The gait laboratory of a technical university needs a powered brace for the right leg, to show students how an exoskeleton helps a leg to swing. One volunteer wears it over trousers, indoors at 10 to 30 °C. He walks slowly on command, climbs a step and sits down with it on. It helps him lift the thigh and bend the knee, but does not carry his weight. He commands it with one hand. Without power, after an emergency stop, or when he lets go of the control, the leg must swing freely.

It must fit him: 440 mm from hip axis to knee axis, thigh 470 mm round at about 150 mm above the knee, calf 350 mm round, waist 240 mm wide and 170 mm deep. His shank and foot weigh about 4 kg, centred 250 mm below the knee.

The laboratory's own engineers build one this year, and no series follows. Purchases and outside work should stay under €3,000. Their workshop turns, mills, welds, prints plastics and assembles electronics. Local suppliers offer sheet metal work, castings, mouldings, gears, coatings, sewing and circuit boards.

| Need | Target or limit |
|---|---|
| Continuous assist torque | hip 21 N·m, knee 11 N·m |
| Unloaded swing speed | hip 120°/s, knee 180°/s |
| Hip travel | 15° back to 90° forward, assisted up to 40° forward |
| Knee travel | 0 to 90°, assisted throughout |
| Mass, all that is worn | 4.3 kg |
| Mass carried by the leg | 1.5 kg |
| Anything worn behind the back | 450 high × 330 wide × 150 mm deep |
| Battery | 11.1 V, to suit the laboratory's chargers; 1 h at a mean of 50 W |
| Highest voltage | 60 V DC |

## Design

**What the leg asks**

With the knee straight and the hip 40° forward, shank and foot ask 39.2 N × 0.69 m × sin 40° = 17.4 N·m of the hip. The brace's own weight adds about 3; the thigh's weight is left to the wearer. A level shank asks 39.2 × 0.25 = 9.8 N·m of the knee. The continuous torques leave little to spare: 21 against about 20.4 N·m at the hip, and 11 against 9.8 plus the brace's own shank, still to be weighed. So I size the drives for twice as much at peak: 42 and 22 N·m.

**Design decisions**

1. **Keep the motors off the leg.** Geared motors at the joints are the obvious layout. The two steppers that give these torques weigh 0.70 and 0.51 kg, and the leg's structure alone comes to about 1.35 kg against a limit of 1.5. So the motors sit in a backpack and pull the joints through Bowden cables. A wire only pulls: the hip wire lifts the thigh, the knee wire bends the knee, and the leg's weight and the wearer bring both back.

2. **A winch that the leg can turn backwards.** A drum straight on the hip motor gives 1.2 N·m / 11.75 mm = 102 N, about 6 N·m at the hip. A worm gear gives enough, but locks the leg without power. One spur pair of 17 and 124 teeth does both jobs:
   - Hip: 1.2 × 7.29 × 0.97 / 0.01175 = 723 N at the drum. The sheath turns through about 146°; at a friction of 0.06 it passes 86%. At the shortest lever, 68 mm, 42 N·m remain.
   - Knee: 0.65 N·m gives 391 N, the sheath passes 78%, and the 74 mm lever leaves 22 N·m.

   The tooth force is 1.2 / 0.00595 = 202 N, so both gears are 42CrMo4. A bearing at the pinion's hub shares this force with the motor's shaft.

3. **Two lugs instead of a wheel at the hip.** A grooved sector of 68 mm radius would drive the whole range, but it reaches beyond the 55 mm end of the thigh link. The brief asks for assistance only to 40°. A lug on the hip plate and one on the thigh link give a lever of 68 to 103 mm up to 45°. Their dead centre is at 62°, so beyond 45° the winch lets wire out and the wearer climbs or sits by his own strength. The sheath's end and the wire's anchor turn in swivels.

4. **Spliced fibre, no knots.** The drum measures only 15.7 wire diameters, which would soon tire steel wire. Braided Dyneema of 1.5 mm bears 3 kN. A knot keeps about half of that; a splice keeps about 90%, or 2.7 kN / 723 N = 3.7 times the hip's peak. One eye lies on a pin in the drum behind two dead turns, the other round a thimble. Rubber cords draw in the slack.

5. **Aluminium where the leg twists the brace.** The hip's peak presses the cuff with 42 / 0.295 = 142 N; with the knee's drive I estimate 390 N. This acts 92 mm inboard of the thigh link and twists it. By modulus times thickness cubed, 5 mm of 6061 is nearly eight times as stiff as 8 mm of ABS (69 × 125 against 2.2 × 512). Its stress at the hip's peak is estimated at 139 MPa, still to be tested. With both drives at peak the twist about doubles, and 278 MPa would pass the alloy's yield of 275: the link must be thickened, or the controller must keep the two peaks apart. The hip plate is 8 mm 6061 too: at the hip's peak one spot of it reaches an estimated 43 MPa, above the yield of ABS (about 40), but less than a sixth of this alloy's 275. It weighs 2.6 times as much as in ABS, but hangs on the band, not on the leg. The shank link is lighter, cheaper 8 mm ABS.

6. **One joint, used twice.** Hip and knee share hub, axle, cap, code disc and stop stud. Two 6001 bearings with centres 12 mm apart take the tipping. At the hip's peak the cuff tips the joint with 142 × 0.092 = 13 N·m, or 1.1 kN on each bearing. With both drives at peak I estimate twice that, and the wire's pull comes on top, so the load reaches or passes their static rating of about 2.4 kN. Larger bearings, a longer hub or that same limit in the controller must bring it down. Three reflex light barriers read each disc in steps of 1.5°, with a home slot.

7. **Stops that bear a leaning wearer.** A stud runs in a blind slot at 29 mm radius. If he leans on a stop with 50 N·m, it pushes with 1,720 N, or 35 MPa over 9 × 5.5 mm. The hip plate's aluminium bears this easily, so its slot is cut straight in it. The shank link's ABS would be near its yield of about 40 MPa, so the knee's slot lies in an aluminium liner: 1,720 N / (16 × 6 mm) = 18 MPa. The link's rim, of 42 mm radius, leaves 3.9 mm of ABS outside the liner's pocket. The knee's winch, its current cut where the lever is longer, pushes with only 22 / 0.029 = 760 N.

8. **Lead the hip's torque to the back.** A 90 mm belt alone would take 42 N·m as 467 N at its edges. Instead, a 4 mm pelvic band carries it to a welded frame of 30 × 20 × 1.5 tube. The frame's spine leans on a pad centred 223 mm above the belt's bolts, with about 190 N.

9. **Hold the leg without closing round it.** A half-ring cuff behind the thigh and an open shell over the shin are curved to 150 and 100 mm diameter inside their pads. Webbing closes them.

10. **Supply, and letting go.** At full swing speed the motors turn at about 1,280 and 2,400 rpm, which needs more than 11.1 V. A converter feeds them 48 V. A brake circuit burns what the leg drives back, from 54 V. The run key enables the drivers only while it is held, and a stop button opens their relay. There is no mechanical brake. A 40 mm fan cools the bag. A swapped plug could drive the wrong joint, so the two motor plugs differ in pitch (hip 3.96 mm, knee 2.5 mm), and so do those of hip encoder (2.5 mm), knee encoder (2 mm) and hand unit (1.5 mm).

**Making one set**

- Milled: thigh link and hip plate (both then powder-coated white), motor plates, pinion bridges, stop liner. Routed from ABS sheet: shank link.
- Turned: hubs, caps, spacers, sheath stops and anchors in 6061; axles, studs, swivels, thimbles, drums and eye pins in 7075; drum axles and pinion collars in stainless 303; sheave in acetal.
- Turned and hobbed: wheels and pinions.
- Printed in PA12 powder: cuff, shin shell, winch housings, battery cover, hand case. A single set can't repay a mould.
- Laser-cut: band, back plate, end plate and code discs; the first two are also bent. Frame tubes are sawn and welded.
- Cut: foam, webbing and belt. Boards are etched and populated.
- Bought: motors, bearings, bushes, sheaths, wire, battery, converter, fan, switches, backpack.

**Assembly and service**

1. Fit clinch hardware, switches and fan to the back plate, then winches (each wire's first eye is put on its drum before the winch is closed), boards and battery.
2. Screw on the frame, the bag's back, and the belt with its band.
3. Build the leg: hubs, encoders and swivels on the thigh link; axles on the hip plate and shank link, and the shell on the latter; then join them with the caps and add the cuff.
4. Hang the leg on the band with four M5 screws.
5. Thread the wires, splice them round their thimbles, and tie the cords. Plug in the leads; the encoder leads pass the hip with slack, and none crosses the knee.
6. Close the bag. Try home slots, limits, run key and stop button before anyone wears the brace.

For service, the battery is freed by two screws. The frame lies over the winches and comes off first; then motor, gears and drum lift out of a winch on three screws.

**Check against the brief**

- Torque: to be tested; 21 and 11 N·m calculated at the shortest levers. The knee has under 3% in hand (391 N × 0.78 × 0.074 m = 22.6 N·m at peak against 22), so its sheath's new path may hardly bend more. At 45°, just beyond the target, shank, foot and brace ask about 22.
- Swing speed: to be tested. Back-EMF then takes 40 and 46 of the 48 V; the torque that remains has to be worked out first. Free walking is faster than this brace.
- Hip travel: met, 20° back to 100° forward (asked: 15° and 90°), assisted to 45° (40°).
- Knee travel: met, 0 to 100° (90°), all of it assisted.
- Free leg: to be tested, as it drags the unpowered motor round.
- One-handed command: to be tried, as the run key stays held while the knee or hip key, 15 or 30 mm away, is pressed.
- Fit: met at hip, thigh and waist; 440 mm between axes, cuff 471 mm round inside for his 470, waist 244 × 174 mm for 240 × 170. The open shin shell, curved to 100 mm, is to be tried on his 111 mm calf. It fits this wearer only.
- Total mass: missed, about 5.1 kg estimated against 4.3. Smaller motors would save some of it, but lose the torque; an ABS hip plate would save 0.15 kg, but yield. Will the laboratory accept 5.1 kg?
- Mass on the leg: about 1.35 kg estimated; to be weighed.
- Behind the back: met for the bag, about 390 × 290 × 126 mm over button, seams and pad; missed by the knee's sheath, which loops out to the right below it, beyond the 330 mm width and the 450 mm height. The encoder leads hang about 50 mm below that height too. All must be led closer round the hip's side; the sheath's bends, which cost pull, and its slack have to be worked out anew.
- Battery: 57.7 Wh / 50 W = 1.15 h before losses; to be tested, with the bag's heat at 30 °C.
- Voltage: 48 V, braked from 54 V; to be tested.
- Cost: not costed; purchases and outside work must be priced against the €3,000 before anything is ordered. Catalogue steppers, shared joints and winches, ABS sheet and tool-free printing serve it.

Weak spots:

- No guard covers the gap between thigh link and hip swivel, which closes to 1.5 mm as the wearer sits. A guard on the hip plate must keep fingers out of it; its room beside wire and link has to be worked out.
- The controller must let out the hip's wire beyond 45°. If it fails, the wire can stop the thigh as he sits: a switch at the hip must cut that motor's driver before the dead centre. Its place and its circuit have to be worked out.

**Hip not yet safe to wear**

The model that follows lacks the guard, the hip switch, new paths for the knee's sheath and the encoder leads, and a cure for the overloaded thigh link and joint bearings. These hold up its release, and so does the laboratory's answer on the mass.

design.py (build123d, millimetres) builds the pieces and their assembly, and ends with product, the parts list, where each made piece names the folder of its shop programs. Its other words: bodies: what moves as one, the first standing still; joins: how the copies of a body hold; joints: a tree, each at 0 in the pose drawn; holds_by: the pair that keeps a setting, or hand, or load; stops: copies that meet at the end of a range; couples: gears, screws, belts and cables; cables: drawn only; order: each copy with the way it comes from, and how far; show: about six seconds of the product at work; stands: false if it is held, hung or bolted down; mounted: what a wall, door or bench holds; yearly: how many are made in a year; spec: the ratings, loads, sizes and flows of such a product; drives: what moves each axis; tools: tool points with their payload. Part 1 of 4:

FILE: design.py
"""A powered brace for the right leg. Two winches in a backpack lift the thigh and bend the knee through Bowden cables."""
import math

from build123d import *


# ---------------------------------------------------------------- skeleton
# The three links are drawn as seen from the wearer's right: x forward, y up, z outward, z = 0 on the face toward the leg.
HIP_Z = 687.3  # hip axis above the brace's lowest point; worn, it is about 930 above the floor
THIGH = 440  # hip axis to knee axis
HIP_POSE, KNEE_POSE = 21, 19
HIP_RANGE, KNEE_RANGE = (-20, 100), (0, 100)  # from stop to stop, 0 standing straight
HIP_ASSIST = 45  # the winch lifts the thigh this far, well short of its wire's dead centre; beyond, it lets the wire out, and the wearer climbs or sits freely
PLATE = 8  # hip plate and shank link
LINK_T, LINK_X = 5, 8  # the thigh link, of white-coated aluminium because the cuff twists it, and where its inner face lies
GAP = 14  # between the thigh link and the two inner links: hubs, encoders and wires lie here
MID_X = 205  # the wearer's middle
CLEAR = {3: 3.4, 4: 4.5, 5: 5.5, 6: 6.6}  # clearance holes
PITCH = {3: 0.5, 4: 0.7, 5: 0.8, 6: 1}
INSERT_HOLE = 6.5  # depth for a heat-set insert; its diameter is the thread's and 1


def polar(radius, angle, centre=(0, 0)):
    return (centre[0] + radius * math.cos(math.radians(angle)), centre[1] + radius * math.sin(math.radians(angle)))


def circle_of(radius, first, count=4, centre=(0, 0)):
    return [polar(radius, first + k * 360 / count, centre) for k in range(count)]


def corners(length, width, centre=(0, 0)):
    return [(centre[0] + a * length / 2, centre[1] + b * width / 2) for a, b in ((-1, -1), (1, -1), (1, 1), (-1, 1))]


# ---------------------------------------------------------------- links
KNEE = (0, -THIGH)
HIP_STOP = (100, 26)  # on the hip plate: the hip sheath ends here
HIP_ANCHOR = (111, -119)  # on the thigh link: the hip wire pulls here
KNEE_STOP = (-48, -259)  # on the thigh link
KNEE_ANCHOR = (-88, -94)  # on the shank link
# Outlines run anticlockwise round circles (x, y, radius); a negative radius is a hollow.
THIGH_OUTLINE = [(0, 0, 55), (-179, -150, -150), (*KNEE_STOP, 11), (-37, -287, -16), (*KNEE, 42), (-230, -305, 300), (243, -250, -170), (*HIP_ANCHOR, 13), (94, -96, -12)]
HIP_OUTLINE = [(0, 0, 40), (54, -6, -12), (*HIP_STOP, 16), (14, 104, -44), (-33, 116, 3), (10, 35, 86), (-57, 27, 19), (-58, -22, -20)]
SHANK_OUTLINE = [(0, 0, 42), (-66, -28, -27), (*KNEE_ANCHOR, 11), (-72, -160, -52), (3, -253, 19)]
# A window is its corners and their radius.
THIGH_WINDOWS = [([(-15, -62), (-4, -142), (45, -133), (43, -36)], 7), ([(-4, -163), (10, -249), (36, -249), (44, -157)], 6), ([(-1, -268), (6, -372), (31, -267)], 3.5)]
# Pockets in the thigh link's inner face, where it is little stressed: a crescent over the hip, and five given by their corners
THIGH_POCKET, THIGH_CRESCENT = 3.5, (44.5, (10, 195), 15)
THIGH_POCKETS = [([(-33, -200), (-50, -245), (-32, -255), (-16, -255), (-20, -200)], 6), ([(70, -136), (110, -131), (70, -204)], 6), ([(33, -281), (66, -281), (65, -309), (27, -309)], 6),
                 ([(21, -335), (17, -378), (55, -378), (64, -335)], 6), ([(-23, -335), (-35, -410), (-12, -402), (-8, -378), (-3, -335)], 6)]
HIP_POCKET, HORN_POCKET = 6.5, ([(-70, 16), (-69, 52), (-56, 83), (-36, 108), (-34, 75), (-30, 45), (-42, 16)], 6)  # a pocket in the inner face of the hip plate's horn, which carries nothing
SHANK_WINDOW = ([(-23, -68), (-2, -205), (6, -68)], 3.5)

# ---------------------------------------------------------------- joints: hip and knee share their pieces
JOINT_BEARING = (12, 28, 8)  # 6001-2RS
SEAT_PRESS = 0.01  # off a bearing's seat: M7; circlips, or a lip and the wheel's web, hold it endwise
HUB_D, HUB_NOSE = 36, 12  # the barrel, which stands out through the thigh link
HUB_FLANGE_D, HUB_FLANGE, HUB_BACK = 72, 6, 8
HUB_SCREW_R = 30
HUB_SCALLOPS, HUB_SCALLOP_R = circle_of(41, 90)[:3], 22  # between the screws, except where the stop stud stands
HIP_HUB_TURN, KNEE_HUB_TURN = 103, 270  # where the stop stud stands; the four screws lie 45 degrees on
HUB_SCREWS = circle_of(HUB_SCREW_R, 45)
BEARING_Z = (-HUB_BACK, HUB_NOSE - JOINT_BEARING[2])  # one bearing at each end of the barrel, against the cuff's tipping moment
BEARING_GAP = (BEARING_Z[0] + JOINT_BEARING[2], BEARING_Z[1])  # two circlips and a spacer lie between them
CIRCLIP_GROOVE_D, CIRCLIP_GROOVE, CIRCLIP_T = 29.4, 1.3, 1.2  # DIN 472, 28 x 1.2
CIRCLIP_GROOVES = (BEARING_GAP[0], BEARING_GAP[1] - CIRCLIP_GROOVE)
SPACER_BORE, SPACER_L = JOINT_BEARING[0] + 0.1, BEARING_GAP[1] - BEARING_GAP[0]
STUD_R, STUD_D, STUD_L, STUD_COLLAR_D, STUD_COLLAR = 29, 9, 14, 12, 6.5  # end stops
STOP_SLOT, STOP_DEEP = 9.5, 6.5  # blind, so that nothing gets in from the wearer's side
LINER_R, LINER_W, LINER_T, LINER_GLUE = 30, 16, 6, 0.1  # the knee's slot lies in an aluminium liner, which spreads the stud's push in the ABS
LINER_POCKET = (KNEE_HUB_TURN, KNEE_RANGE, LINER_R, LINER_W + 2 * LINER_GLUE)
LINER_MIDDLE = sum(KNEE_RANGE) / 2
STUD_THREAD, STUD_DRILL, STUD_SINK_D = 9.5, 11, 11.4  # M5, screwed from under the thigh link
DISC_T, DISC_R, DISC_SPAN = 1, 38, 140  # a black slotted sector that lies flat on the white link, inside its edge
DISC_TRACK, DISC_STEP, DISC_SLOT = (32, 36.5), 6, 1.8  # two channels: 1.5 degrees a count
HOME_TRACK, HOME_ARC, HIP_HOME, KNEE_HOME = (24.5, 28.5), (-64, -30), 10, 20  # light below these angles of the joints: its edge gives the zero at every step
AXLE_FLANGE_D, AXLE_FLANGE, AXLE_SPIGOT_D, AXLE_SPIGOT, AXLE_SHOULDER_D = 42, 4.5, 16, 6, 16
AXLE_SCREW_R = 16
AXLE_SCREWS = circle_of(AXLE_SCREW_R, 45)
AXLE_Z = DISC_T - GAP  # the flange's seat, from the thigh link's inner face
AXLE_SHOULDER = BEARING_Z[0] - AXLE_Z
AXLE_END = HUB_NOSE - AXLE_Z - 2
AXLE_THREAD, AXLE_DRILL = 12, 15  # M5 for the cap
AXLE_SINK_D = 11  # countersink in the inner links: the screws lie 1 under the face
CAP_D, CAP_T, CAP_BOSS, CAP_PILOT, CAP_SINK_D = 32, 3, 1, 1.5, 11.2
FIT = 0.1  # off a spigot's diameter
EDGE = 0.5  # lead-in chamfers
HIP_SENSOR, KNEE_SENSOR = 248, 80  # directions of the encoder boards from their axes
HIP_DISC_TURN = HIP_SENSOR + HIP_HOME - HOME_ARC[1]
KNEE_DISC_TURN = KNEE_SENSOR + KNEE_HOME - HOME_ARC[1]
PCB = 1.6
SENSOR_BOARD, SENSOR_BOARD_R = (40, 30), 23.5  # along and across the radius, and where it begins
SENSOR_HOLES = [(24.5, -11), (24.5, 11)]
SENSOR_SPACER = 9  # puts the reflex light barriers 0.7 over the disc
READERS = [polar(sum(track) / 2, steps * DISC_STEP, (-SENSOR_BOARD_R, 0)) for track, steps in ((DISC_TRACK, -9 / 8), (DISC_TRACK, 9 / 8), (HOME_TRACK, 0))]  # A, B and home
SENSOR_SOCKET = (33, 0)  # it opens outward, so that the lead stays between the links
CLIP_BOLTS = [(-19, -150), (39, -389)]  # through the thigh link, for the knee encoder's lead and the hip's take-up cord
HIP_CLIP_AT = (-19, -95)  # on its inner face, for the hip encoder's lead
CLIP_TURNS = (180, 180, 0)

# ---------------------------------------------------------------- Bowden cables
# Each wire is a braided Dyneema line (SK99, 3 kN) in a PTFE-lined sheath. Both ends are spliced eyes, Brummel-locked, with 75 of tapered tail buried and stitched.
# One eye lies on a pin of the drum, behind two turns that never come off. The other end slides in the anchor, and the thimble in its eye takes the pull.
# When the leg outruns the winch, a rubber cord on its tail draws the slack through the anchor, so the drum's turns and the sheath stay seated.
WIRE_D, SHEATH_D, TAIL, TAKE_UP_D = 1.5, 5, 40, 3
THIMBLE_D, THIMBLE_L, THIMBLE_NOSE, THIMBLE_GROOVE = 4.8, 9, 1, 1.6  # slim, to pass the sheave
THIMBLE_CORE = [(0, 0, 0.3), (0, 6, 1.25)]  # the teardrop that the eye lies on, from the face that bears to the crown
SHEATH_FRICTION = 0.06
WIRE_Z = GAP / 2  # the wires run in the middle of the gap
LUG_SEAT_D, LUG_SEAT = 17, 0.5  # spot-faced, so that a swivel's play doesn't depend on the sheet
BUSH_BORE, BUSH_D, BUSH_FLANGE_D, BUSH_FLANGE, BUSH_L = 8, 10, 15, 1, {"short": 5.5, "long": 7.5}  # dry-running
THRUST_WASHER = (8.4, 16, 1.6)  # PTFE: it and the bush's flange take the wire's tipping moment
SWIVEL_D, SWIVEL_H, SWIVEL_STEM_D, SWIVEL_PLAY = 15, 12.5, BUSH_BORE - 0.05, 0.15
SWIVEL_TOP_D, SWIVEL_RAMP = 10, 0.8  # the top is a flat cone: the thigh link passes over the hip's swivel when the wearer sits
SWIVEL_PIN, SWIVEL_PIN_PRESS, SWIVEL_PIN_AT = (5, 18), 0.02, polar(15, 224, HIP_STOP)  # stops that swivel just past the dead centre, so that it doesn't wind up its sheath
SWIVEL_GRIP = {"short": LINK_T, "long": PLATE - LUG_SEAT}
SWIVEL_STEM = {size: grip + THRUST_WASHER[2] + SWIVEL_PLAY for size, grip in SWIVEL_GRIP.items()}
SWIVEL_THREAD, SWIVEL_DRILL = 6.5, 8  # M5 in the stem
GUIDE_HOLE, GUIDE_PRESS, GUIDE_HEAD_D = 6, 0.03, 9  # sheath stop and wire anchor are tubes, pressed through a swivel up to their heads
NOSE, NOSE_D, NOSE_FLARE_D = 28, 5.8, 5  # the lever by which the wire turns its swivel, and the flared mouth
SHEATH_HOLE, SHEATH_SEAT, SHEATH_FUNNEL_D = 6, 12, 8  # flat seat for the 5.7 ferrule of a 5 mm Bowden sheath
STOP_END, STOP_BORE, ANCHOR_END, ANCHOR_BORE, ANCHOR_MOUTH_D = 21, 2.5, 11, 3.2, 3.6  # ends from the swivel's axis; the anchor's bore passes the splice

# ---------------------------------------------------------------- shin shell and thigh cuff: z up the leg, x toward the other leg, y rearward
SHIN_AT, SHIN_OFF = -18, 66  # the shin's axis, on and from the shank link
SHIN_R, SHIN_OUT_R, SHIN_SHIFT = 55, 58, 1.5  # 100 across its pad; the outside's centre is nearer the link, so the wall is thickest where it is bent most
SHIN_TOP, SHIN_BOTTOM, SHIN_EAR, SHIN_WAIST = -10, -276, 24, 8
SHIN_FRONT_VIEW = [(-70, SHIN_BOTTOM + 1, 1), (SHIN_EAR - 26, SHIN_BOTTOM + 26, 26), (SHIN_EAR - 14, -200, 14), (SHIN_WAIST + 100, -138, -100), (SHIN_EAR - 14, -76, 14), (SHIN_EAR - 38, SHIN_TOP - 40, 38), (-70, SHIN_TOP - 1, 1)]
SHIN_BACK_EDGE = [(0, SHIN_BOTTOM - 1), (20, -56), (20, SHIN_TOP + 1)]  # y, z: the shell is open behind the shin
SHIN_SCREWS, SHIN_INNER_SCREWS = [(-5, -44), (-27, -39), (3, -250)], [(-21, -123), (8, -123)]  # on the shank link; the inner two lie under the pad
SHIN_FEET, SHIN_FOOT_R, SHIN_FILLET, SHIN_FLOOR = [(-6, -43, 56, 20), (-6, -123, 40, 22), (7, -226, 16, 8)], 3.5, 3, 7  # x, y, length and width on the link
SHEAVE_AT, SHEAVE_D, SHEAVE_FLOOR_D, SHEAVE_W, SHEAVE_GROOVE = SHIN_SCREWS[2], 36, 29, 7.5, 5  # for the knee's take-up cord; its groove passes the cord's knot and the thimble
SHEAVE_PIN, SHEAVE_PLAY, SHEAVE_ROOM, SHEAVE_BOSS_D = (10, 8), 0.2, 1.5, 18  # it turns on a spacer of this diameter and length
CORD_X, CORD_NOTCH = 15, 3.6  # on the link: the cord is knotted above this notch in the upper foot
SHIN_STRAPS = (-76, -200)
STRAP_W, STRAP_T = 38, 1.5  # hook-and-loop webbing
SHIN_STRAP_L, THIGH_STRAP_L = 500, 680  # cut lengths: a 390 calf and a 560 thigh still leave a lap of 80
PAD_T = 5
CUFF_AT, CUFF_OFF = (20, -295), 92
CUFF_R, CUFF_WALL, CUFF_H, CUFF_ARC = 83, 3, 68, (60, 225)  # 150 across its pad, for a thigh of 470 above the knee
CUFF_RIB_W, CUFF_RIB_Z = 8, 20  # how wide a rib is, and where each begins beside the strap
CUFF_RIB_RISE = [(1, CUFF_ARC[0]), (11, 120)]  # its height and the angle there: it grows from the far end to the heel of its foot, as the bending does
CUFF_TOE, CUFF_HEEL, CUFF_BOLTS, CUFF_FLOOR = -37, 42, corners(60, 54), 7  # the ends of its feet on the link (y), and their screws (y, z)
CUFF_NOTCH, CUFF_NOTCH_Y = 4.4, -18  # the knee encoder's lead passes under the feet
CUFF_PAD_H, CUFF_PAD_ARC = 64, (63, 222)
CUFF_SCREWS = [(CUFF_AT[0] - y, CUFF_AT[1] + z) for y, z in CUFF_BOLTS]

# ---------------------------------------------------------------- waist: axes as the product's, origin in the middle of the belt's back
BELT_Y, BELT_Z = 75, HIP_Z + 160  # the hip axis lies near the middle of the trunk
BELT_W, BELT_D, BELT_H, BELT_T = 260, 190, 90, 3
BELT_BACK_R, BELT_FRONT_R, BELT_OPEN = 50, 60, 20
BELT_SIDE = BELT_D - BELT_BACK_R - BELT_FRONT_R
BELT_BACK, BELT_FRONT = BELT_W - 2 * BELT_BACK_R, BELT_W - 2 * BELT_FRONT_R
# A strip is a list of straights (length) and bends (inner radius, degrees to the left).
BELT_STRIP = [BELT_FRONT / 2 - BELT_OPEN, (BELT_FRONT_R - BELT_T, 90), BELT_SIDE, (BELT_BACK_R - BELT_T, 90), BELT_BACK, (BELT_BACK_R - BELT_T, 90), BELT_SIDE, (BELT_FRONT_R - BELT_T, 90), BELT_FRONT / 2]
FLAP_T, FLAP_H, FLAP_FROM = 2, 84, -35
FLAP_STRIP = [BELT_FRONT / 2 - FLAP_FROM, (BELT_FRONT_R, 50)]
# The hip's torque goes through the band's side and its straight arm into the frame in the bag: its spine leans on the wearer's back, and the belt holds its foot.
BAND_T, BAND_Z, BAND_FROM, BAND_BEND_R, BAND_SLANT = 4, (-29, 5), 62, 10, 55  # pelvic band under the belt
ARM_Z, ARM_END, ARM_NOTCH = (13, 45), 76, 35  # the arm's edges and its end; the belt is notched for it over so many degrees
BELT_BOLTS = corners(100, 18, (0, sum(BAND_Z) / 2))  # through band, belt, backpack and back plate
BAND_SLOTS, FOOT_SLOT, BAND_SLOT = [(x, sum(BAND_Z) / 2) for x in (-26, 26)], (-3, 22), (32, 16)  # lightening: between the belt's bolts, and on the hip plate
SIDE_BOLTS = [(-BELT_BACK_R - BELT_SIDE / 2 + y, sum(BAND_Z) / 2) for y in (-20, 20)]  # y, z: they keep the belt on the band
BAND_STRIP = [BAND_FROM + BELT_BACK / 2, (BELT_BACK_R - BELT_T - BAND_T, 90), BELT_SIDE]
BAND_X = BELT_T - BELT_W / 2  # outer face of its side
BAND_STEP = MID_X + BAND_X - (LINK_X + GAP + PLATE)  # out to the hip plate
BAND_DROP, BAND_FOOT_Z = 20, 8  # straight down from the band; its lower end above the hip axis
BAND_RISE = (2 * BAND_BEND_R + BAND_T) * math.sin(math.radians(BAND_SLANT))
BAND_RAMP = (BAND_STEP - (2 * BAND_BEND_R + BAND_T) * (1 - math.cos(math.radians(BAND_SLANT)))) / math.sin(math.radians(BAND_SLANT))
BAND_FOOT = BELT_Z - HIP_Z - BAND_FOOT_Z + BAND_Z[0] - BAND_DROP - BAND_RISE - BAND_RAMP * math.cos(math.radians(BAND_SLANT))
BAND_LEG = [BAND_DROP, (BAND_BEND_R, -BAND_SLANT), BAND_RAMP, (BAND_BEND_R, BAND_SLANT), BAND_FOOT]
HIP_BOLTS = [(-16, 44), (28, 17), (46, 17), (46, 44)]  # on the hip plate
LUMBAR_T, LUMBAR_HOLE = 6, 12
LUMBAR_STRIP = [BAND_STRIP[0], (BAND_STRIP[1][0] - LUMBAR_T, 90), BELT_SIDE]

# ---------------------------------------------------------------- backpack: x to the wearer's right, y up from the belt's middle, z rearward from the back plate
BACK_T, PANEL_T, BAG_T = 1.5, 2, 1.5
PACK_Y = BELT_Y + PANEL_T + BACK_T
# Rows of the bag: z, half width, bottom, top, lower and upper corner radius.
BAG_ROWS = [(-BACK_T, 132, -82, 291, 45, 100), (30, 135, -85, 297, 50, 104), (62, 135, -83, 292, 52, 104), (90, 116, -70, 268, 50, 94), (106, 84, -46, 225, 44, 70), (112, 52, -14, 180, 34, 44)]
BAG_SEAMS, PIPING_D = BAG_ROWS[1:3], 4  # the zip, and the piped seam behind it
BAG_CABLE_GAP, BAG_SWITCH_GAP = (-60, 8, 38), (-32, 38, 58)  # the zip stays open here, and air comes in: from y, to y, to z
BAG_VENT = (136, 184, 50)  # and on the left side, where the fan blows out; the top is shut against drips
# A shoulder strap: places on the right one (product's axes, from the middle of the belt's back), the way it faces, width, thickness.
SHOULDER_PAD = [((-48, -7, 235), (0, 1, 0), 48, 6), ((-50, -16, 275), (0, 1, 0.4), 52, 8), ((-58, -72, 312), (-0.2, 0.3, 1), 54, 9), ((-66, -138, 304), (-0.2, -0.6, 1), 56, 9), ((-70, -180, 255), (-0.3, -1, 0.3), 56, 9),
                ((-80, -180, 200), (-0.5, -1, 0), 54, 9), ((-100, -153, 145), (-0.9, -1, 0), 50, 8), ((-117, -126, 106), (-1, -0.7, 0), 36, 6)]
SHOULDER_WEB = [((-119, -123, 100), (-1, -0.7, 0), 22, 2), ((-134, -90, 48), (-1, -0.2, 0), 22, 2), ((-137, -50, -15), (-1, 0, 0), 22, 2), ((-128, -22, -52), (-1, 0.5, -0.2), 22, 2), ((-104, -6, -60), (-0.5, 1, 0), 22, 2)]
BINDING, WEB_TAB = 4, 2  # the bound edge of the padding, and how proud the webbing stands that is sewn on for the ladder lock
LOCK, LOCK_AT, LOCK_SLOT, LOCK_SLOTS = (30, 9, 30), 8, (24, 4), (-1, 7)
BACK_OUTLINE = [(-98, -42), (-84, -70), (16, -70), (62, -28), (109, 56), (97, 126), (81, 254), (24, 272), (-24, 272), (-88, 244), (-98, 196)]
BACK_CORNER_R = 10
BATTERY, BATTERY_AT = (68, 38, 56), (-36, -52)  # six 18650 cells, 3S2P
BACK_WINDOWS = [(-48, 102, 66, 104), (48, 102, 66, 104), (56, 213, 26, 54), (-60, 209, 34, 36), (-62, 167, 44, 12), (58, 165, 44, 12),
                (-34, 17, 42, 26), (38, 17, 50, 26), (-25, -14, 28, 22), (25, -14, 28, 22), (*BATTERY_AT, 52, 20)]  # x, y, length, width
BAG_BOLTS, BAG_CLIP_AT = [(-34, 207), (34, 207)], (101, 64)  # the first hold the bag, and its shoulder straps, to the plate
BACK_PAD, BACK_PAD_T, BACK_PAD_HOLE = [(55, 150), (55, 221), (26, 221), (26, 272)], 10, 16  # the right half of its outline; the bag screws' heads lie 6 deep in it
PANEL_X, PANEL_Y, PANEL_H, BACK_BEND_R = -123, (-30, 36), 60, 2  # the switch panel is bent up from the back plate
PANEL_STRIP = [BACK_OUTLINE[0][0] - PANEL_X - BACK_T - BACK_BEND_R, (BACK_BEND_R, -90), PANEL_H - BACK_BEND_R]
FAN_TAB_Y, FAN_TAB_H, FAN_TAB_R = (138, 182), 48, 4  # the fan stands behind a second tab, bent up like the panel
FAN_TAB_STRIP = [*PANEL_STRIP[:2], FAN_TAB_H - BACK_BEND_R]
# The frame is welded of box tube, and bridges the winches and the main board on three posts: the plate carries none of the hip's torque.
TUBE, TUBE_WALL, POST_H, POST_FLATS = (30, 20), 1.5, 35, 10
SPINE_POSTS = [(0, y) for y in (sum(BAND_Z) / 2, 163, 260)]
SPINE_Y, SPINE_KEY_HOLE = (SPINE_POSTS[0][1] - 10, SPINE_POSTS[-1][1] + 10), 11
SPINE_HOLES, SPINE_HOLE_D = range(86, 243, 26), 19  # lightening, across it
POST_SINK_D = 11.4  # in the band, for the lowest post's screw
ARM_X, ARM_Y, END_T = -BAND_X - BAND_T, sum(ARM_Z) / 2, 3  # the cross tube ends in a plate, which the band's arm is bolted to
END_PLATE, END_Z, END_R, END_VENT = (38, 66), 39, 8, 12
ARM_BOLTS = [(ARM_Y, END_Z + z) for z in (-25, 25)]  # y, z
FAN_SIDE, FAN_T, FAN_BORE, FAN_HUB, FAN_BASE, FAN_HOLES, FAN_Z = 40, 10, 37.4, 21, 2, corners(32, 32), 26  # 40 x 10 axial fan
FAN_BOLTS, GRILLE, GRILLE_D = FAN_HOLES[::2], circle_of(13.5, 58, 7), 9.5  # too small for a finger
FAN_TAB_HOLES = [(FAN_BOLTS, CLEAR[3]), (GRILLE, GRILLE_D)]
STOP_AT, STOP_HOLE, ROCKER_AT, ROCKER_HOLE = (17, 21), 16.2, (-14, 21), 20  # y, z on the panel
FUSE_AT, CHARGE_AT, PANEL_HOLE, PANEL_CORNER_R = (17, 47), (-14, 47), 12.2, 6
PANEL_HOLES = [(STOP_AT, STOP_HOLE), (ROCKER_AT, ROCKER_HOLE), (FUSE_AT, PANEL_HOLE), (CHARGE_AT, PANEL_HOLE)]
CLINCH_HOLE, STANDOFF_HOLE, CLINCH_STUD_HOLE = {3: 4.2, 5: 6.4}, {3: 4.2, 4: 7.1}, 5  # for self-clinching nuts, standoffs and M5 studs
COVER_WALL, COVER_PLAY, COVER_EAR, COVER_BOLT_X = 2, 0.6, 3, 43
BATTERY_PAD, PAD_GAP = (56, 18, 3), 2  # foam, squeezed by a third
COVER_ROOM = BATTERY[2] + PAD_GAP
COVER_BOLTS = [(BATTERY_AT[0] + s * COVER_BOLT_X, BATTERY_AT[1]) for s in (-1, 1)]
BOARD, BOARD_AT, BOARD_HOLES, BOARD_STANDOFF = (110, 76), (22, 212), corners(102, 68), 8
BOARD_Z = BOARD_STANDOFF - BACK_T
SOCKETS = {"supply": (-48, 16), "stop": (-48, -2), "knee motor": (-22, -31), "hip motor": (18, -31), "hip encoder": (49, -16), "knee encoder": (49, 0), "hand unit": (49, 17), "fan": (-49.5, -13.5)}
XH_PITCH = 2.5  # JST XH; the stop button's wires take the outer ways of a three-way plug
CONVERTER, CONVERTER_AT, CONVERTER_HOLES = (40, 60), (-60, 209), corners(33, 53)

# ---------------------------------------------------------------- winch, one for each joint: drum on the z axis, motor toward +x
WINCH_AT = {"hip": (48, 88), "knee": (-48, 88)}
MODULE, PINION_TEETH, WHEEL_TEETH, BACKLASH = 0.7, 17, 124, 0.06
CENTRES = MODULE * (PINION_TEETH + WHEEL_TEETH) / 2
WINCH_POSTS, POST_R = [(-49.5, 12), (30, -41.5), (30, 41.5)], 6
WINCH_R, WINCH_END, WINCH_END_R = 47, (71, 21.5), 7.5
WINCH_OUTLINE = [(*WINCH_POSTS[0], POST_R), (0, 0, WINCH_R), (*WINCH_POSTS[1], POST_R), (WINCH_END[0], -WINCH_END[1], WINCH_END_R), (*WINCH_END, WINCH_END_R), (*WINCH_POSTS[2], POST_R), (0, 0, WINCH_R)]
HOUSING_H, HOUSING_WALL, HOUSING_FLOOR, WINCH_STANDOFF = 24.5, 1.8, 1.5, 10
MOTOR_PLATE, VENT_D, GUARD_POCKET, GUARD_DEEP = 4, 10, (26, (95, 265), 36), 2.5  # where it only guards the wheel, it is milled thin
PLATE_VENTS = [polar(r, a) for r, first, step in ((14, 60, 60), (26, 75, 30), (38, 70, 20)) for a in range(first, 361 - first, step)]  # too small for a finger
MOTOR_Z = HOUSING_H + MOTOR_PLATE
DRUM_BEARING = (8, 19, 6)  # 698-2RS
DRUM_Z, DRUM_LIP, DRUM_LIP_D, DRUM_CHEEK = 5, 2.5, 16.5, 1.5
DRUM_PITCH_D, DRUM_CHEEK_D, DRUM_FLANGE_D, DRUM_FLANGE = 23.5, 25.5, 38, 5
DRUM_REGISTER_D = DRUM_FLANGE_D - 0.05
DRUM_H = DRUM_LIP + 2 * DRUM_BEARING[2]
GUARD_D, GUARD_H, WIRE_WAY = DRUM_CHEEK_D + 0.8, DRUM_Z + DRUM_H - DRUM_FLANGE - 0.5, 4  # a wall round the drum, too close for turns to cross
DRUM_SCREWS = circle_of(15, 45)
EYE_AT, EYE_HOLE, EYE_PRESS, EYE_SHANK = (0, -16), 3.5, 0.02, DRUM_FLANGE - 0.2  # the pin for the wire's eye, under the flange
EYE_NECK_D, EYE_NECK, EYE_HEAD_D, EYE_HEAD = 4.2, 1.8, 6, 0.8
EYE_ROOM_D, EYE_ROOM_Z = DRUM_FLANGE_D + 2, GUARD_H - EYE_NECK - EYE_HEAD  # the guard is cut down for the pin and the splice
WHEEL_W, WHEEL_WEB, WHEEL_RELIEF_D, WHEEL_REGISTER, WHEEL_SINK_D = 7, 3, 81, 1, 6.8
WHEEL_HUB_D, SPOKES, SPOKE_W, SPOKE_R = 41, 6, 3, 5.5
WHEEL_Z = DRUM_Z + DRUM_H + WHEEL_WEB - WHEEL_W
PINION_W, PINION_HUB_D, PINION_HUB, COLLAR_D, COLLAR_H = 8, 10, 11.5, 16, 6  # the hub lies under the teeth's roots, to let the hob run out
COLLAR_BORE, HUB_CROSS_HOLE = PINION_HUB_D + 0.05, 3.1
PINION_Z = WHEEL_Z - 0.5
PINION_BEARING = (PINION_HUB_D, 19, 5)  # 6800-2RS at the hub's end: it takes half of the tooth force off the motor's shaft
BRIDGE_Z, BRIDGE_T, BRIDGE_LIP_D, BRIDGE_SINK = PINION_Z - PINION_HUB, 6, 17.5, (8.2, 2.5)  # the bridge holds it, on two spacers under the motor plate
BRIDGE_BOLTS, BRIDGE_R, BRIDGE_END_R = [(0, -24), (0, 24)], 12.5, 5.5
BRIDGE_OUTLINE = [(*BRIDGE_BOLTS[0], BRIDGE_END_R), (0, 0, BRIDGE_R), (*BRIDGE_BOLTS[1], BRIDGE_END_R), (0, 0, BRIDGE_R)]
BRIDGE_SPACER = HOUSING_H - BRIDGE_Z - BRIDGE_T
PIN_COLLAR_D, PIN_SPIGOT, PIN_THREAD, PIN_DRILL = 10.5, MOTOR_PLATE - 0.4, 9, 12  # the drum's axle
PIN_SPIGOT_D = DRUM_BEARING[0] - 0.03
PIN_COLLAR = HOUSING_H - DRUM_Z - DRUM_H
PIN_LENGTH = HOUSING_H - 1
OUTLET_X, OUTLET_Z, OUTLET_D, OUTLET_INSERT = -55, 10.5, 13, 10  # the boss for the barrel adjuster
OUTLET_TURN = 45  # it points down and to the right, at the gap in the zip
ADJUSTER_THREAD, ADJUSTER_HEAD, ADJUSTER_OUT = 16, 16, 7
# NEMA 23 flange and shaft; the knee asks less, and has the shorter motor
MOTOR_L, MOTOR_TORQUE = {"hip": 56, "knee": 45}, {"hip": 1.2, "knee": 0.65}  # holding torque in N m
MOTOR_SIDE, MOTOR_PITCH, MOTOR_HOLE, MOTOR_PILOT, MOTOR_PILOT_H = 56.4, 47.14, 5.1, 38.1, 1.6
MOTOR_SHAFT_D, MOTOR_SHAFT, MOTOR_FLAT, MOTOR_FLAT_L, MOTOR_FRONT, MOTOR_REAR = 6.35, 21, 5.85, 15, 5, 14
MOTOR_SCREWS = corners(MOTOR_PITCH, MOTOR_PITCH, (CENTRES, 0))
BRIDGE_SCREWS = [(CENTRES + x, y) for x, y in BRIDGE_BOLTS]

# ---------------------------------------------------------------- hand unit: x along it, z = 0 on the seam; mostly inside the hand
HAND_AT, HAND_TURN = (128, -172, HIP_Z + 130), (15, 10, -55)
HAND_OUTLINE = [(-32, 0, 14), (26, 0, 19)]
HAND_END, HAND_TIE_X = HAND_OUTLINE[0][0] - HAND_OUTLINE[0][2], -39.2
HAND_LOW, HAND_HIGH, HAND_WALL, HAND_ROUND = 12, 9, 2, 6
HAND_BOARD, HAND_BOARD_X, HAND_BOARD_Z = (70, 20), 4, -PCB
HAND_SCREWS, HAND_BOSS_D = [(-17, 0), (35, 0)], 6
HAND_KEYS, KEY_D, KEY_H, KEY_PINS, KEY_HOLE, KEY_TRAVEL = [(-6, 0), (9, 0), (24, 0)], 6.8, 8.5, corners(5, 12.5), 1.3, 0.3  # run, knee, hip
KEY_DISH_D = 10.6  # the keys lie sunk in dishes, so that a knock doesn't press them
HAND_SOCKET, HAND_LEAD_D, HAND_LEAD_Z = (-24, 0), 3.5, -5


# ================================================================ sketches
def outline(circles, inset=0):
    """A face bounded by arcs of the circles and the tangents between them."""
    circles = [(x, y, r - inset) for x, y, r in circles]
    pairs = list(zip(circles, circles[1:] + circles[:1]))
    normals = [math.degrees(math.atan2(b[1] - a[1], b[0] - a[0]) - math.acos((a[2] - b[2]) / math.dist(a[:2], b[:2]))) for a, b in pairs]
    edges = []
    for (a, b), before, after in zip(pairs, normals[-1:] + normals, normals):
        sweep = (after - before) % 360 if a[2] > 0 else -((before - after) % 360)
        edges.append(Edge.make_three_point_arc(*[polar(a[2], before + f * sweep, a) for f in (0, 0.5, 1)]))
        edges.append(Edge.make_line(polar(a[2], after, a), polar(b[2], after, b)))
    return Face(Wire(edges))


def rounded(points, radius):
    face = Face(Wire.make_polygon(points))
    return face.fillet_2d(radius, face.vertices())


def strip(start, heading, steps, thickness):
    """The edge view of a bent or rolled strip. It begins at start, and its thickness lies to the left."""
    right, left, at = [], [], start
    for step in steps:
        if isinstance(step, tuple):
            radius, angle = step
            reach = radius + thickness if angle > 0 else -radius
            centre = polar(reach, heading + 90, at)
            for edges, r in ((right, reach), (left, reach - thickness)):
                edges.append(Edge.make_three_point_arc(*[polar(r, heading - 90 + f * angle, centre) for f in (0, 0.5, 1)]))
            heading += angle
            at = polar(reach, heading - 90, centre)
        else:
            end = polar(step, heading, at)
            right.append(Edge.make_line(at, end))
            left.append(Edge.make_line(polar(thickness, heading + 90, at), polar(thickness, heading + 90, end)))
            at = end
    return Face(Wire([*right, Edge.make_line(right[-1] @ 1, left[-1] @ 1), *left[::-1], Edge.make_line(left[0] @ 0, right[0] @ 0)]))


def arc_strip(radius, arc, thickness):
    """Start, heading, steps and thickness of a strip whose outer face runs round the origin."""
    return polar(radius, arc[0]), arc[0] + 90, [(radius - thickness, arc[1] - arc[0])], thickness


def strap_strip(radius, length, first):
    """A strap wound once round a shell from the angle first. It climbs over its own beginning, and the rest of its length is the lap."""
    over, knee, middle = radius + STRAP_T + 0.2, radius / 2, STRAP_T / 2
    lift = math.sqrt((over - knee) ** 2 - (radius - knee) ** 2)
    ramp = math.degrees(math.atan2(lift, radius - knee))
    turn = 356 - ramp
    lap = math.degrees((length - lift - math.radians(turn) * (radius + middle) - math.radians(ramp) * (knee + middle)) / (over + middle))
    return polar(radius + STRAP_T, first), first + 90, [(radius, turn), lift, (knee, ramp), (over, lap)], STRAP_T


def arc_slot(radius, arc, width):
    return SlotArc(Edge.make_three_point_arc(*[polar(radius, a) for a in (arc[0], sum(arc) / 2, arc[1])]), width, mode=Mode.PRIVATE).face()


def stop_slot(pin, travel, radius=STUD_R, width=STOP_SLOT):
    return arc_slot(radius, [pin + a for a in travel], width)


def turned(points):
    """A solid of revolution about z from (diameter, z) corners."""
    with BuildPart(mode=Mode.PRIVATE) as part:
        with BuildSketch(Plane.XZ):
            with BuildLine():
                Polyline(*[(d / 2, z) for d, z in points], close=True)
            make_face()
        revolve(axis=Axis.Z)
    return part.part


def cone_depth(mouth, bore, angle=60):
    return (mouth - bore) / 2 / math.tan(math.radians(angle / 2))


def gear(teeth):
    """Involute teeth of 20 degrees, one of them centred on +x."""
    pitch = MODULE * teeth / 2
    base, root, tip = pitch * math.cos(math.radians(20)), pitch - 1.25 * MODULE, pitch + MODULE
    involute = lambda r: math.tan(a := math.acos(min(base / r, 1))) - a
    half = lambda r: math.degrees((math.pi * MODULE / 2 - BACKLASH) / (2 * pitch) + involute(pitch) - involute(r))
    foot, edges = max(base, root), []
    for k in range(teeth):
        mid, flank = k * 360 / teeth, (foot, (foot + 2 * pitch) / 3, tip)
        if foot > root:
            edges += [Edge.make_line(polar(root, mid + s * half(foot)), polar(foot, mid + s * half(foot))) for s in (-1, 1)]
        edges += [Edge.make_three_point_arc(*[polar(r, mid + s * half(r)) for r in flank]) for s in (-1, 1)]
        edges.append(Edge.make_three_point_arc(*[polar(tip, mid + s * half(tip)) for s in (-1, 0, 1)]))
        edges.append(Edge.make_three_point_arc(*[polar(root, mid + a) for a in (half(foot), 180 / teeth, 360 / teeth - half(foot))]))
    face = Face(Wire.combine(edges)[0])
    return face if face.normal_at().Z > 0 else -face


def sensor_screws(centre, direction):
    return [polar(y, direction + 90, polar(SENSOR_BOARD_R + x, direction, centre)) for x, y in SENSOR_HOLES]


UP, DOWN = (Align.CENTER, Align.CENTER, Align.MIN), (Align.CENTER, Align.CENTER, Align.MAX)


def under(points, z=0):
    """Places for holes that enter a face which looks down."""
    return Locations(*[Location((x, y, z), (180, 0, 0)) for x, y in points])


def on(points, z=0):
    return Locations(*[(x, y, z) for x, y in points])


# ================================================================ links
THIGH_SCREWS = circle_of(HUB_SCREW_R, HIP_HUB_TURN + 45) + circle_of(HUB_SCREW_R, KNEE_HUB_TURN + 45, centre=KNEE)
SENSOR_SCREWS = sensor_screws((0, 0), HIP_SENSOR) + sensor_screws(KNEE, KNEE_SENSOR)
HIP_AXLE_SCREWS, KNEE_AXLE_SCREWS = circle_of(AXLE_SCREW_R, HIP_DISC_TURN + 45), circle_of(AXLE_SCREW_R, KNEE_DISC_TURN + 45)
LINK_THREADS = {3: SENSOR_SCREWS, 4: CUFF_SCREWS + [HIP_CLIP_AT]}


def thigh_pockets():
    return [arc_slot(*THIGH_CRESCENT), *[rounded(*pocket) for pocket in THIGH_POCKETS]]


def make_thigh_link():
    pockets = thigh_pockets()
    with BuildPart() as link:
        with BuildSketch():
            add(outline(THIGH_OUTLINE))
            for window in THIGH_WINDOWS:
                add(rounded(*window), mode=Mode.SUBTRACT)
        extrude(amount=LINK_T)
        extrude(pockets, THIGH_POCKET, dir=(0, 0, 1), mode=Mode.SUBTRACT)
        for points, d in (([(0, 0), KNEE], HUB_D), ([HIP_ANCHOR, KNEE_STOP], BUSH_D)):
            with under(points):
                CounterSinkHole(d / 2, d / 2 + EDGE, counter_sink_angle=90)
        with under(THIGH_SCREWS + CLIP_BOLTS):
            Hole(CLEAR[4] / 2)
        for d, points in LINK_THREADS.items():
            with under(points):
                Hole(d / 2)
    return link.part


def make_hip_plate():
    slot = stop_slot(HIP_HUB_TURN, HIP_RANGE)
    with BuildPart() as plate:
        with BuildSketch():
            add(outline(HIP_OUTLINE))
        extrude(amount=PLATE)
        with BuildSketch(Plane.XY.offset(PLATE)):
            add(slot)
        extrude(amount=-STOP_DEEP, mode=Mode.SUBTRACT)
        with on([SWIVEL_PIN_AT], PLATE):
            Hole((SWIVEL_PIN[0] - SWIVEL_PIN_PRESS) / 2)
        with under([(0, 0)]):
            Hole(AXLE_SPIGOT_D / 2)
        with under(HIP_AXLE_SCREWS):
            CounterSinkHole(CLEAR[4] / 2, AXLE_SINK_D / 2, counter_sink_angle=90)
        with under([HIP_STOP]):
            CounterBoreHole(BUSH_D / 2, LUG_SEAT_D / 2, LUG_SEAT)
        extrude(rounded(*HORN_POCKET), HIP_POCKET, dir=(0, 0, 1), mode=Mode.SUBTRACT)
        with under(HIP_BOLTS):
            Hole(5 / 2)  # M5
    return plate.part


def make_shank_link():
    pocket = stop_slot(*LINER_POCKET)
    with BuildPart() as link:
        with BuildSketch():
            add(outline(SHANK_OUTLINE))
            add(rounded(*SHANK_WINDOW), mode=Mode.SUBTRACT)
        extrude(amount=PLATE)
        with BuildSketch(Plane.XY.offset(PLATE)):
            add(pocket)
        extrude(amount=-STOP_DEEP, mode=Mode.SUBTRACT)
        with under([(0, 0)]):
            Hole(AXLE_SPIGOT_D / 2)
        with under(KNEE_AXLE_SCREWS):
            CounterSinkHole(CLEAR[4] / 2, AXLE_SINK_D / 2, counter_sink_angle=90)
        with under([KNEE_ANCHOR]):
            CounterBoreHole(BUSH_D / 2, LUG_SEAT_D / 2, LUG_SEAT)
        with under(SHIN_SCREWS):
            Hole(CLEAR[4] / 2)
        with under(SHIN_INNER_SCREWS):
            Hole(5 / 2, INSERT_HOLE)  # M4 inserts
    return link.part


# ================================================================ what holds the leg
def shin_limits():
    """What the shell's outlines from the front and from the side leave."""
    with BuildPart(mode=Mode.PRIVATE) as limits:
        with BuildSketch(Plane.XZ):
            add(outline(SHIN_FRONT_VIEW))
        extrude(amount=SHIN_OFF, both=True)
        with BuildSketch(Plane.YZ):
            Polygon((-SHIN_OFF, SHIN_BOTTOM - 1), *SHIN_BACK_EDGE, (-SHIN_OFF, SHIN_TOP + 1), align=None)
        extrude(amount=SHIN_OFF, both=True, mode=Mode.INTERSECT)
    return limits.part

def make_shin_shell():
    """A curved guard over the front of the shin. It stands off the link on three broad feet, and the straps pass between."""
    seat, limits = Plane.YZ.offset(-SHIN_OFF), shin_limits()
    seated = lambda points: Locations(*[(SHIN_AT - x, y) for x, y in points])
    with BuildPart() as shell:
        with BuildSketch():
            with Locations((-SHIN_SHIFT, 0)):
                Circle(SHIN_OUT_R)
        extrude(amount=SHIN_BOTTOM - 1)
        with BuildSketch(seat):
            for x, y, length, width in SHIN_FEET:
                with seated([(x, y)]):
                    RectangleRounded(length, width, SHIN_FOOT_R)
        extrude(amount=SHIN_OFF / 2)
        fillet(shell.edges(Select.NEW), SHIN_FILLET)
        with BuildSketch(seat):
            with seated([SHEAVE_AT]):
                Circle(SHEAVE_BOSS_D / 2)
        extrude(amount=SHIN_OFF / 2)
        add(limits, mode=Mode.INTERSECT)
        Cylinder(SHIN_R, -SHIN_BOTTOM, align=DOWN, mode=Mode.SUBTRACT)
        with BuildSketch(seat):
            with seated([SHEAVE_AT]):
                Circle(SHEAVE_D / 2 + SHEAVE_ROOM)
        extrude(amount=SHEAVE_PIN[1], mode=Mode.SUBTRACT)
        with BuildSketch(seat):
            with seated(SHIN_SCREWS):
                Circle(5 / 2)  # M4 inserts
        extrude(amount=SHIN_OFF / 2, mode=Mode.SUBTRACT)
        with Locations(Plane.YZ):
            with seated(SHIN_INNER_SCREWS):
                CounterBoreHole(CLEAR[4] / 2, 4.2, SHIN_OFF - SHIN_FLOOR, SHIN_OFF)
        with BuildSketch(Plane.XY.offset(SHIN_FEET[0][1])):
            with Locations((-SHIN_OFF, SHIN_AT - CORD_X)):
                SlotOverall(SHEAVE_PIN[1] + CORD_NOTCH, CORD_NOTCH)
        extrude(amount=SHIN_FEET[0][3], both=True, mode=Mode.SUBTRACT)
    return shell.part


def shin_pad_face():
    """The shell's inner face, out to all its edges."""
    limits = shin_limits()
    with BuildPart(mode=Mode.PRIVATE) as room:
        Cylinder(SHIN_R, -SHIN_BOTTOM + 1, align=DOWN)
        add(limits, mode=Mode.INTERSECT)
    return room.faces().filter_by(GeomType.CYLINDER).sort_by(SortBy.AREA)[-1]


def make_shin_pad():
    face = shin_pad_face()
    with BuildPart() as pad:
        thicken(face, -PAD_T)
    return pad.part


def make_sheave():
    with BuildPart() as sheave:
        with BuildSketch(Plane.XZ):
            with Locations(((SHEAVE_PIN[0] + SHEAVE_PLAY) / 2, 0)):
                Rectangle((SHEAVE_D - SHEAVE_PIN[0] - SHEAVE_PLAY) / 2, SHEAVE_W, align=(Align.MIN, Align.CENTER))
            with Locations((SHEAVE_D / 2, 0)):
                SlotOverall(SHEAVE_D - SHEAVE_FLOOR_D, SHEAVE_GROOVE, mode=Mode.SUBTRACT)
        revolve(axis=Axis.Z)
    return sheave.part


def make_thigh_cuff():
    """Half a ring behind the thigh, which both drives press it against. Two ribs run into two feet on the link, and its strap passes between them."""
    foot = CUFF_H / 2 - CUFF_RIB_Z
    with BuildPart() as cuff:
        with BuildSketch():
            add(strip(*arc_strip(CUFF_R, CUFF_ARC, CUFF_WALL)))
        extrude(amount=CUFF_H / 2, both=True)
        fillet(cuff.edges().filter_by(GeomType.LINE).filter_by(lambda e: abs(e.length - CUFF_WALL) < 0.01), 5)
        with BuildSketch(Plane.XY.offset(CUFF_RIB_Z), Plane.XY.offset(-CUFF_RIB_Z - CUFF_RIB_W)):
            with BuildLine():
                ridge = ThreePointArc(*[polar(CUFF_R + high, angle) for high, angle in CUFF_RIB_RISE], (-CUFF_OFF, CUFF_HEEL))
                Polyline(ridge @ 1, (-CUFF_OFF, 0), (0, 0), ridge @ 0)
            make_face()
        extrude(amount=CUFF_RIB_W)
        with BuildSketch(Plane.YZ.offset(-CUFF_OFF)):
            with Locations(*[((CUFF_TOE + CUFF_HEEL) / 2, s * (CUFF_H - foot) / 2) for s in (-1, 1)]):
                RectangleRounded(CUFF_HEEL - CUFF_TOE, foot, 3)
        extrude(amount=CUFF_OFF / 2)
        Cylinder(CUFF_R - CUFF_WALL, CUFF_H + 2, mode=Mode.SUBTRACT)
        with Locations(Plane.YZ):
            with Locations(*CUFF_BOLTS):
                CounterBoreHole(CLEAR[4] / 2, 4, CUFF_OFF - CUFF_FLOOR, CUFF_OFF)
        with BuildSketch():
            with Locations((-CUFF_OFF, CUFF_NOTCH_Y)):
                SlotOverall(2 * CUFF_NOTCH, CUFF_NOTCH)
        extrude(amount=CUFF_H, both=True, mode=Mode.SUBTRACT)
    return cuff.part


# Rolled pieces: start, heading, steps and thickness, then their width.
CUFF_PAD_STRIP = (arc_strip(CUFF_R - CUFF_WALL, CUFF_PAD_ARC, PAD_T), CUFF_PAD_H)
SHIN_STRAP_STRIP = (strap_strip(SHIN_OUT_R, SHIN_STRAP_L, 30), STRAP_W)
THIGH_STRAP_STRIP = (strap_strip(CUFF_R, THIGH_STRAP_L, 45), STRAP_W)
WAIST_BELT_STRIP = (((BELT_OPEN, -BELT_D), 0, BELT_STRIP, BELT_T), BELT_H)
BELT_FLAP_STRIP = (((FLAP_FROM, -BELT_D - FLAP_T), 0, FLAP_STRIP, FLAP_T), FLAP_H)
PELVIC_BAND_STRIP = (((BAND_FROM, -BELT_T), 180, BAND_STRIP, BAND_T), BAND_Z[1] - BAND_Z[0])
LUMBAR_PAD_STRIP = (((BAND_FROM, -BELT_T - BAND_T), 180, LUMBAR_STRIP, LUMBAR_T), BELT_H)


def rolled(edge_view, width, bolt_hole=0, middle=0):
    with BuildPart(mode=Mode.PRIVATE) as part:
        with BuildSketch(Plane.XY.offset(middle)):
            add(strip(*edge_view))
        extrude(amount=width / 2, both=True)
        if bolt_hole:
            with BuildSketch(Plane.XZ):
                with Locations(*BELT_BOLTS):
                    Circle(bolt_hole / 2)
            extrude(amount=20, mode=Mode.SUBTRACT)
    return part.part


def make_cuff_pad():
    return rolled(*CUFF_PAD_STRIP)


def make_shin_strap():
    return rolled(*SHIN_STRAP_STRIP)


def make_thigh_strap():
    return rolled(*THIGH_STRAP_STRIP)


def make_waist_belt():
    blank = rolled(*WAIST_BELT_STRIP, CLEAR[5])
    with BuildPart() as belt:
        add(blank)
        with BuildSketch(Plane.XZ):
            with Locations(SPINE_POSTS[0]):
                Circle(CLEAR[5] / 2)
        extrude(amount=BELT_T, mode=Mode.SUBTRACT)
        with BuildSketch(Plane.YZ.offset(BAND_X)):
            with Locations(*SIDE_BOLTS):
                Circle(CLEAR[4] / 2)
        extrude(amount=-BELT_T, mode=Mode.SUBTRACT)
        with BuildSketch(Plane.XY.offset(ARM_Z[0] - 1)):
            with Locations((-BELT_BACK / 2, -BELT_BACK_R)):
                add(strip(*arc_strip(BELT_BACK_R + 1, (180 - ARM_NOTCH, 180), BELT_T + 2)))
        extrude(amount=BELT_H, mode=Mode.SUBTRACT)
    return belt.part


def make_belt_flap():
    """Sewn to the belt's left end; it closes on the right end by hook and loop."""
    return rolled(*BELT_FLAP_STRIP)


def make_lumbar_pad():
    return rolled(*LUMBAR_PAD_STRIP, LUMBAR_HOLE)


def band_arm():
    """y, z: the upper part of the band's side, and the arm that runs straight back from it into the bag."""
    rear, front, relief = -BELT_BACK_R, -BELT_BACK_R - BELT_SIDE, ARM_Z[0] - BAND_Z[1]
    with BuildSketch(mode=Mode.PRIVATE) as arm:
        Polygon((front, BAND_Z[1]), (rear - relief, BAND_Z[1]), (rear - relief, ARM_Z[0]), (ARM_END, ARM_Z[0]), (ARM_END, ARM_Z[1]), (rear - 20, ARM_Z[1]), align=None)
        fillet(arm.vertices().group_by(Axis.X)[-1], 6)
        with Locations((rear - relief, BAND_Z[1] + relief / 2)):
            Circle(relief / 2, mode=Mode.SUBTRACT)
        with Locations(*[(z + PACK_Y - BELT_Y, y) for y, z in ARM_BOLTS]):
            Circle(CLEAR[5] / 2, mode=Mode.SUBTRACT)
    return arm.sketch


def make_pelvic_band():
    """Lies inside the belt, round the right hip, and steps out below it to carry the hip plate."""
    band, arm = rolled(*PELVIC_BAND_STRIP, CLEAR[5], sum(BAND_Z) / 2), band_arm()
    with BuildPart() as part:
        add(band)
        with BuildSketch(Plane.YZ.offset(BAND_X)):
            add(arm)
        extrude(amount=BAND_T)
        with BuildSketch(Plane.XZ.offset(BELT_BACK_R)):
            add(strip((BAND_X, BAND_Z[0]), -90, BAND_LEG, BAND_T))
        extrude(amount=BELT_SIDE, dir=(0, -1, 0))
        with BuildSketch(Plane.YZ.offset(BAND_X - BAND_STEP)):
            with Locations(*[(-x - BELT_Y, y + HIP_Z - BELT_Z) for x, y in HIP_BOLTS]):
                Circle(CLEAR[5] / 2)
            with Locations((-FOOT_SLOT[0] - BELT_Y, FOOT_SLOT[1] + HIP_Z - BELT_Z)):
                SlotOverall(*BAND_SLOT)
        extrude(amount=BAND_T, mode=Mode.SUBTRACT)
        with BuildSketch(Plane.YZ.offset(BAND_X)):
            with Locations(*SIDE_BOLTS):
                Circle(4 / 2)  # M4
        extrude(amount=BAND_T, mode=Mode.SUBTRACT)
        with BuildSketch(Plane.XZ.offset(BELT_T)):
            with Locations(*BAND_SLOTS):
                SlotOverall(*BAND_SLOT)
        extrude(amount=BAND_T, mode=Mode.SUBTRACT)
        with Locations(Plane.XZ.offset(BELT_T + BAND_T) * Pos(*SPINE_POSTS[0])):
            CounterSinkHole(CLEAR[5] / 2, POST_SINK_D / 2, BAND_T, 90)
    return part.part


# ================================================================ joints
def make_bearing_hub():
    """z = 0 on the flange's seat. It is bored through in one go, and a 6001 bearing is pressed in from each end, up to its circlip."""
    seat, nose = JOINT_BEARING[1] - SEAT_PRESS, HUB_D - FIT
    grooves = [corner for z in CIRCLIP_GROOVES for corner in ((seat, z), (CIRCLIP_GROOVE_D, z), (CIRCLIP_GROOVE_D, z + CIRCLIP_GROOVE), (seat, z + CIRCLIP_GROOVE))]
    body = turned([(seat + 2 * EDGE, HUB_NOSE), (nose - 2 * EDGE, HUB_NOSE), (nose, HUB_NOSE - EDGE), (nose, 0), (HUB_FLANGE_D, 0), (HUB_FLANGE_D, -HUB_FLANGE), (HUB_D, -HUB_FLANGE), (HUB_D, -HUB_BACK),
                   (seat + 2 * EDGE, -HUB_BACK), (seat, EDGE - HUB_BACK), *grooves, (seat, HUB_NOSE - EDGE)])
    with BuildPart() as hub:
        add(body)
        with on(HUB_SCALLOPS):
            Cylinder(HUB_SCALLOP_R, HUB_FLANGE, align=DOWN, mode=Mode.SUBTRACT)
        with on(HUB_SCREWS):
            Hole(4 / 2, HUB_FLANGE)  # M4
        with on([(STUD_R, 0)]):
            CounterSinkHole(CLEAR[5] / 2, STUD_SINK_D / 2, HUB_FLANGE, 90)
    return hub.part


def make_bearing_spacer():
    """Between the inner rings, so that the cap clamps them without loading the balls."""
    with BuildPart() as spacer:
        Cylinder(AXLE_SHOULDER_D / 2, SPACER_L, align=UP)
        Hole(SPACER_BORE / 2)
    return spacer.part


def make_stop_stud():
    """z = 0 on the back of the hub's flange; its nose runs in the arc slot of the inner link."""
    body = turned([(0, 0), (STUD_COLLAR_D, 0), (STUD_COLLAR_D, STUD_COLLAR), (STUD_D, STUD_COLLAR), (STUD_D, STUD_L - EDGE), (STUD_D - 2 * EDGE, STUD_L), (0, STUD_L)])
    with BuildPart() as stud:
        add(body)
        with under([(0, 0)]):
            Hole(5 / 2, STUD_THREAD)  # M5
            Hole((5 - PITCH[5]) / 2, STUD_DRILL)
    return stud.part


def liner_faces():
    """The liner's outline and its slot, about +x."""
    return stop_slot(-LINER_MIDDLE, KNEE_RANGE, LINER_R, LINER_W), stop_slot(-LINER_MIDDLE, KNEE_RANGE)


def make_stop_liner():
    """Bedded in epoxy in the shank link's pocket. The stud meets the ends of its slot, and it bears on the ABS with its whole width."""
    rim, slot = liner_faces()
    with BuildPart() as liner:
        with BuildSketch():
            add(rim)
            add(slot, mode=Mode.SUBTRACT)
        extrude(amount=LINER_T)
    return liner.part


def make_joint_axle():
    """z = 0 on the flange's seat; the journal takes two 6001 bearings."""
    journal, spigot = JOINT_BEARING[0], AXLE_SPIGOT_D - FIT
    body = turned([(0, -AXLE_SPIGOT), (spigot - 2 * EDGE, -AXLE_SPIGOT), (spigot, EDGE - AXLE_SPIGOT), (spigot, 0), (AXLE_FLANGE_D, 0), (AXLE_FLANGE_D, AXLE_FLANGE), (AXLE_SHOULDER_D, AXLE_FLANGE),
                   (AXLE_SHOULDER_D, AXLE_SHOULDER), (journal, AXLE_SHOULDER), (journal, AXLE_END - EDGE), (journal - 2 * EDGE, AXLE_END), (0, AXLE_END)])
    with BuildPart() as axle:
        add(body)
        with on(AXLE_SCREWS, AXLE_FLANGE):
            Hole(4 / 2, AXLE_FLANGE)  # M4
        with on([(0, 0)], AXLE_END):
            Hole(5 / 2, AXLE_THREAD)  # M5
            Hole((5 - PITCH[5]) / 2, AXLE_DRILL)
    return axle.part


def make_axle_cap():
    """z = 0 on the outer bearing's inner ring, which it clamps."""
    pilot, top = JOINT_BEARING[0] - FIT, CAP_BOSS + CAP_T
    body = turned([(0, -CAP_PILOT), (pilot - 2 * EDGE, -CAP_PILOT), (pilot, EDGE - CAP_PILOT), (pilot, 0), (AXLE_SHOULDER_D, 0), (AXLE_SHOULDER_D, CAP_BOSS), (CAP_D, CAP_BOSS), (CAP_D, top - 1), (CAP_D - 2, top), (0, top)])
    with BuildPart() as cap:
        add(body)
        with on([(0, 0)], top):
            CounterSinkHole(CLEAR[5] / 2, CAP_SINK_D / 2, counter_sink_angle=90)
    return cap.part


DISC_SLOTS = (DISC_SPAN - DISC_STEP) // DISC_STEP + 1


def make_code_disc():
    """A sector about +x with a track of slots and a home slot, clamped under the axle's flange."""
    home, reach = strip(*arc_strip(HOME_TRACK[1], HOME_ARC, HOME_TRACK[1] - HOME_TRACK[0])), (DISC_SLOTS - 1) * DISC_STEP
    fan = strip(*arc_strip(DISC_R, (-DISC_SPAN / 2, DISC_SPAN / 2), DISC_R - AXLE_SPIGOT_D / 2))
    with BuildPart() as disc:
        with BuildSketch():
            add(fan.fillet_2d(2, fan.vertices().sort_by(Axis.X)[-2:]))
            Circle(AXLE_FLANGE_D / 2)
            Circle((AXLE_SPIGOT_D + FIT) / 2, mode=Mode.SUBTRACT)
            with Locations(*AXLE_SCREWS):
                Circle(CLEAR[4] / 2, mode=Mode.SUBTRACT)
            with PolarLocations(sum(DISC_TRACK) / 2, DISC_SLOTS, -reach / 2, reach, endpoint=True):
                Rectangle(DISC_TRACK[1] - DISC_TRACK[0], DISC_SLOT, mode=Mode.SUBTRACT)
            add(home, mode=Mode.SUBTRACT)
        extrude(amount=DISC_T)
    return disc.part
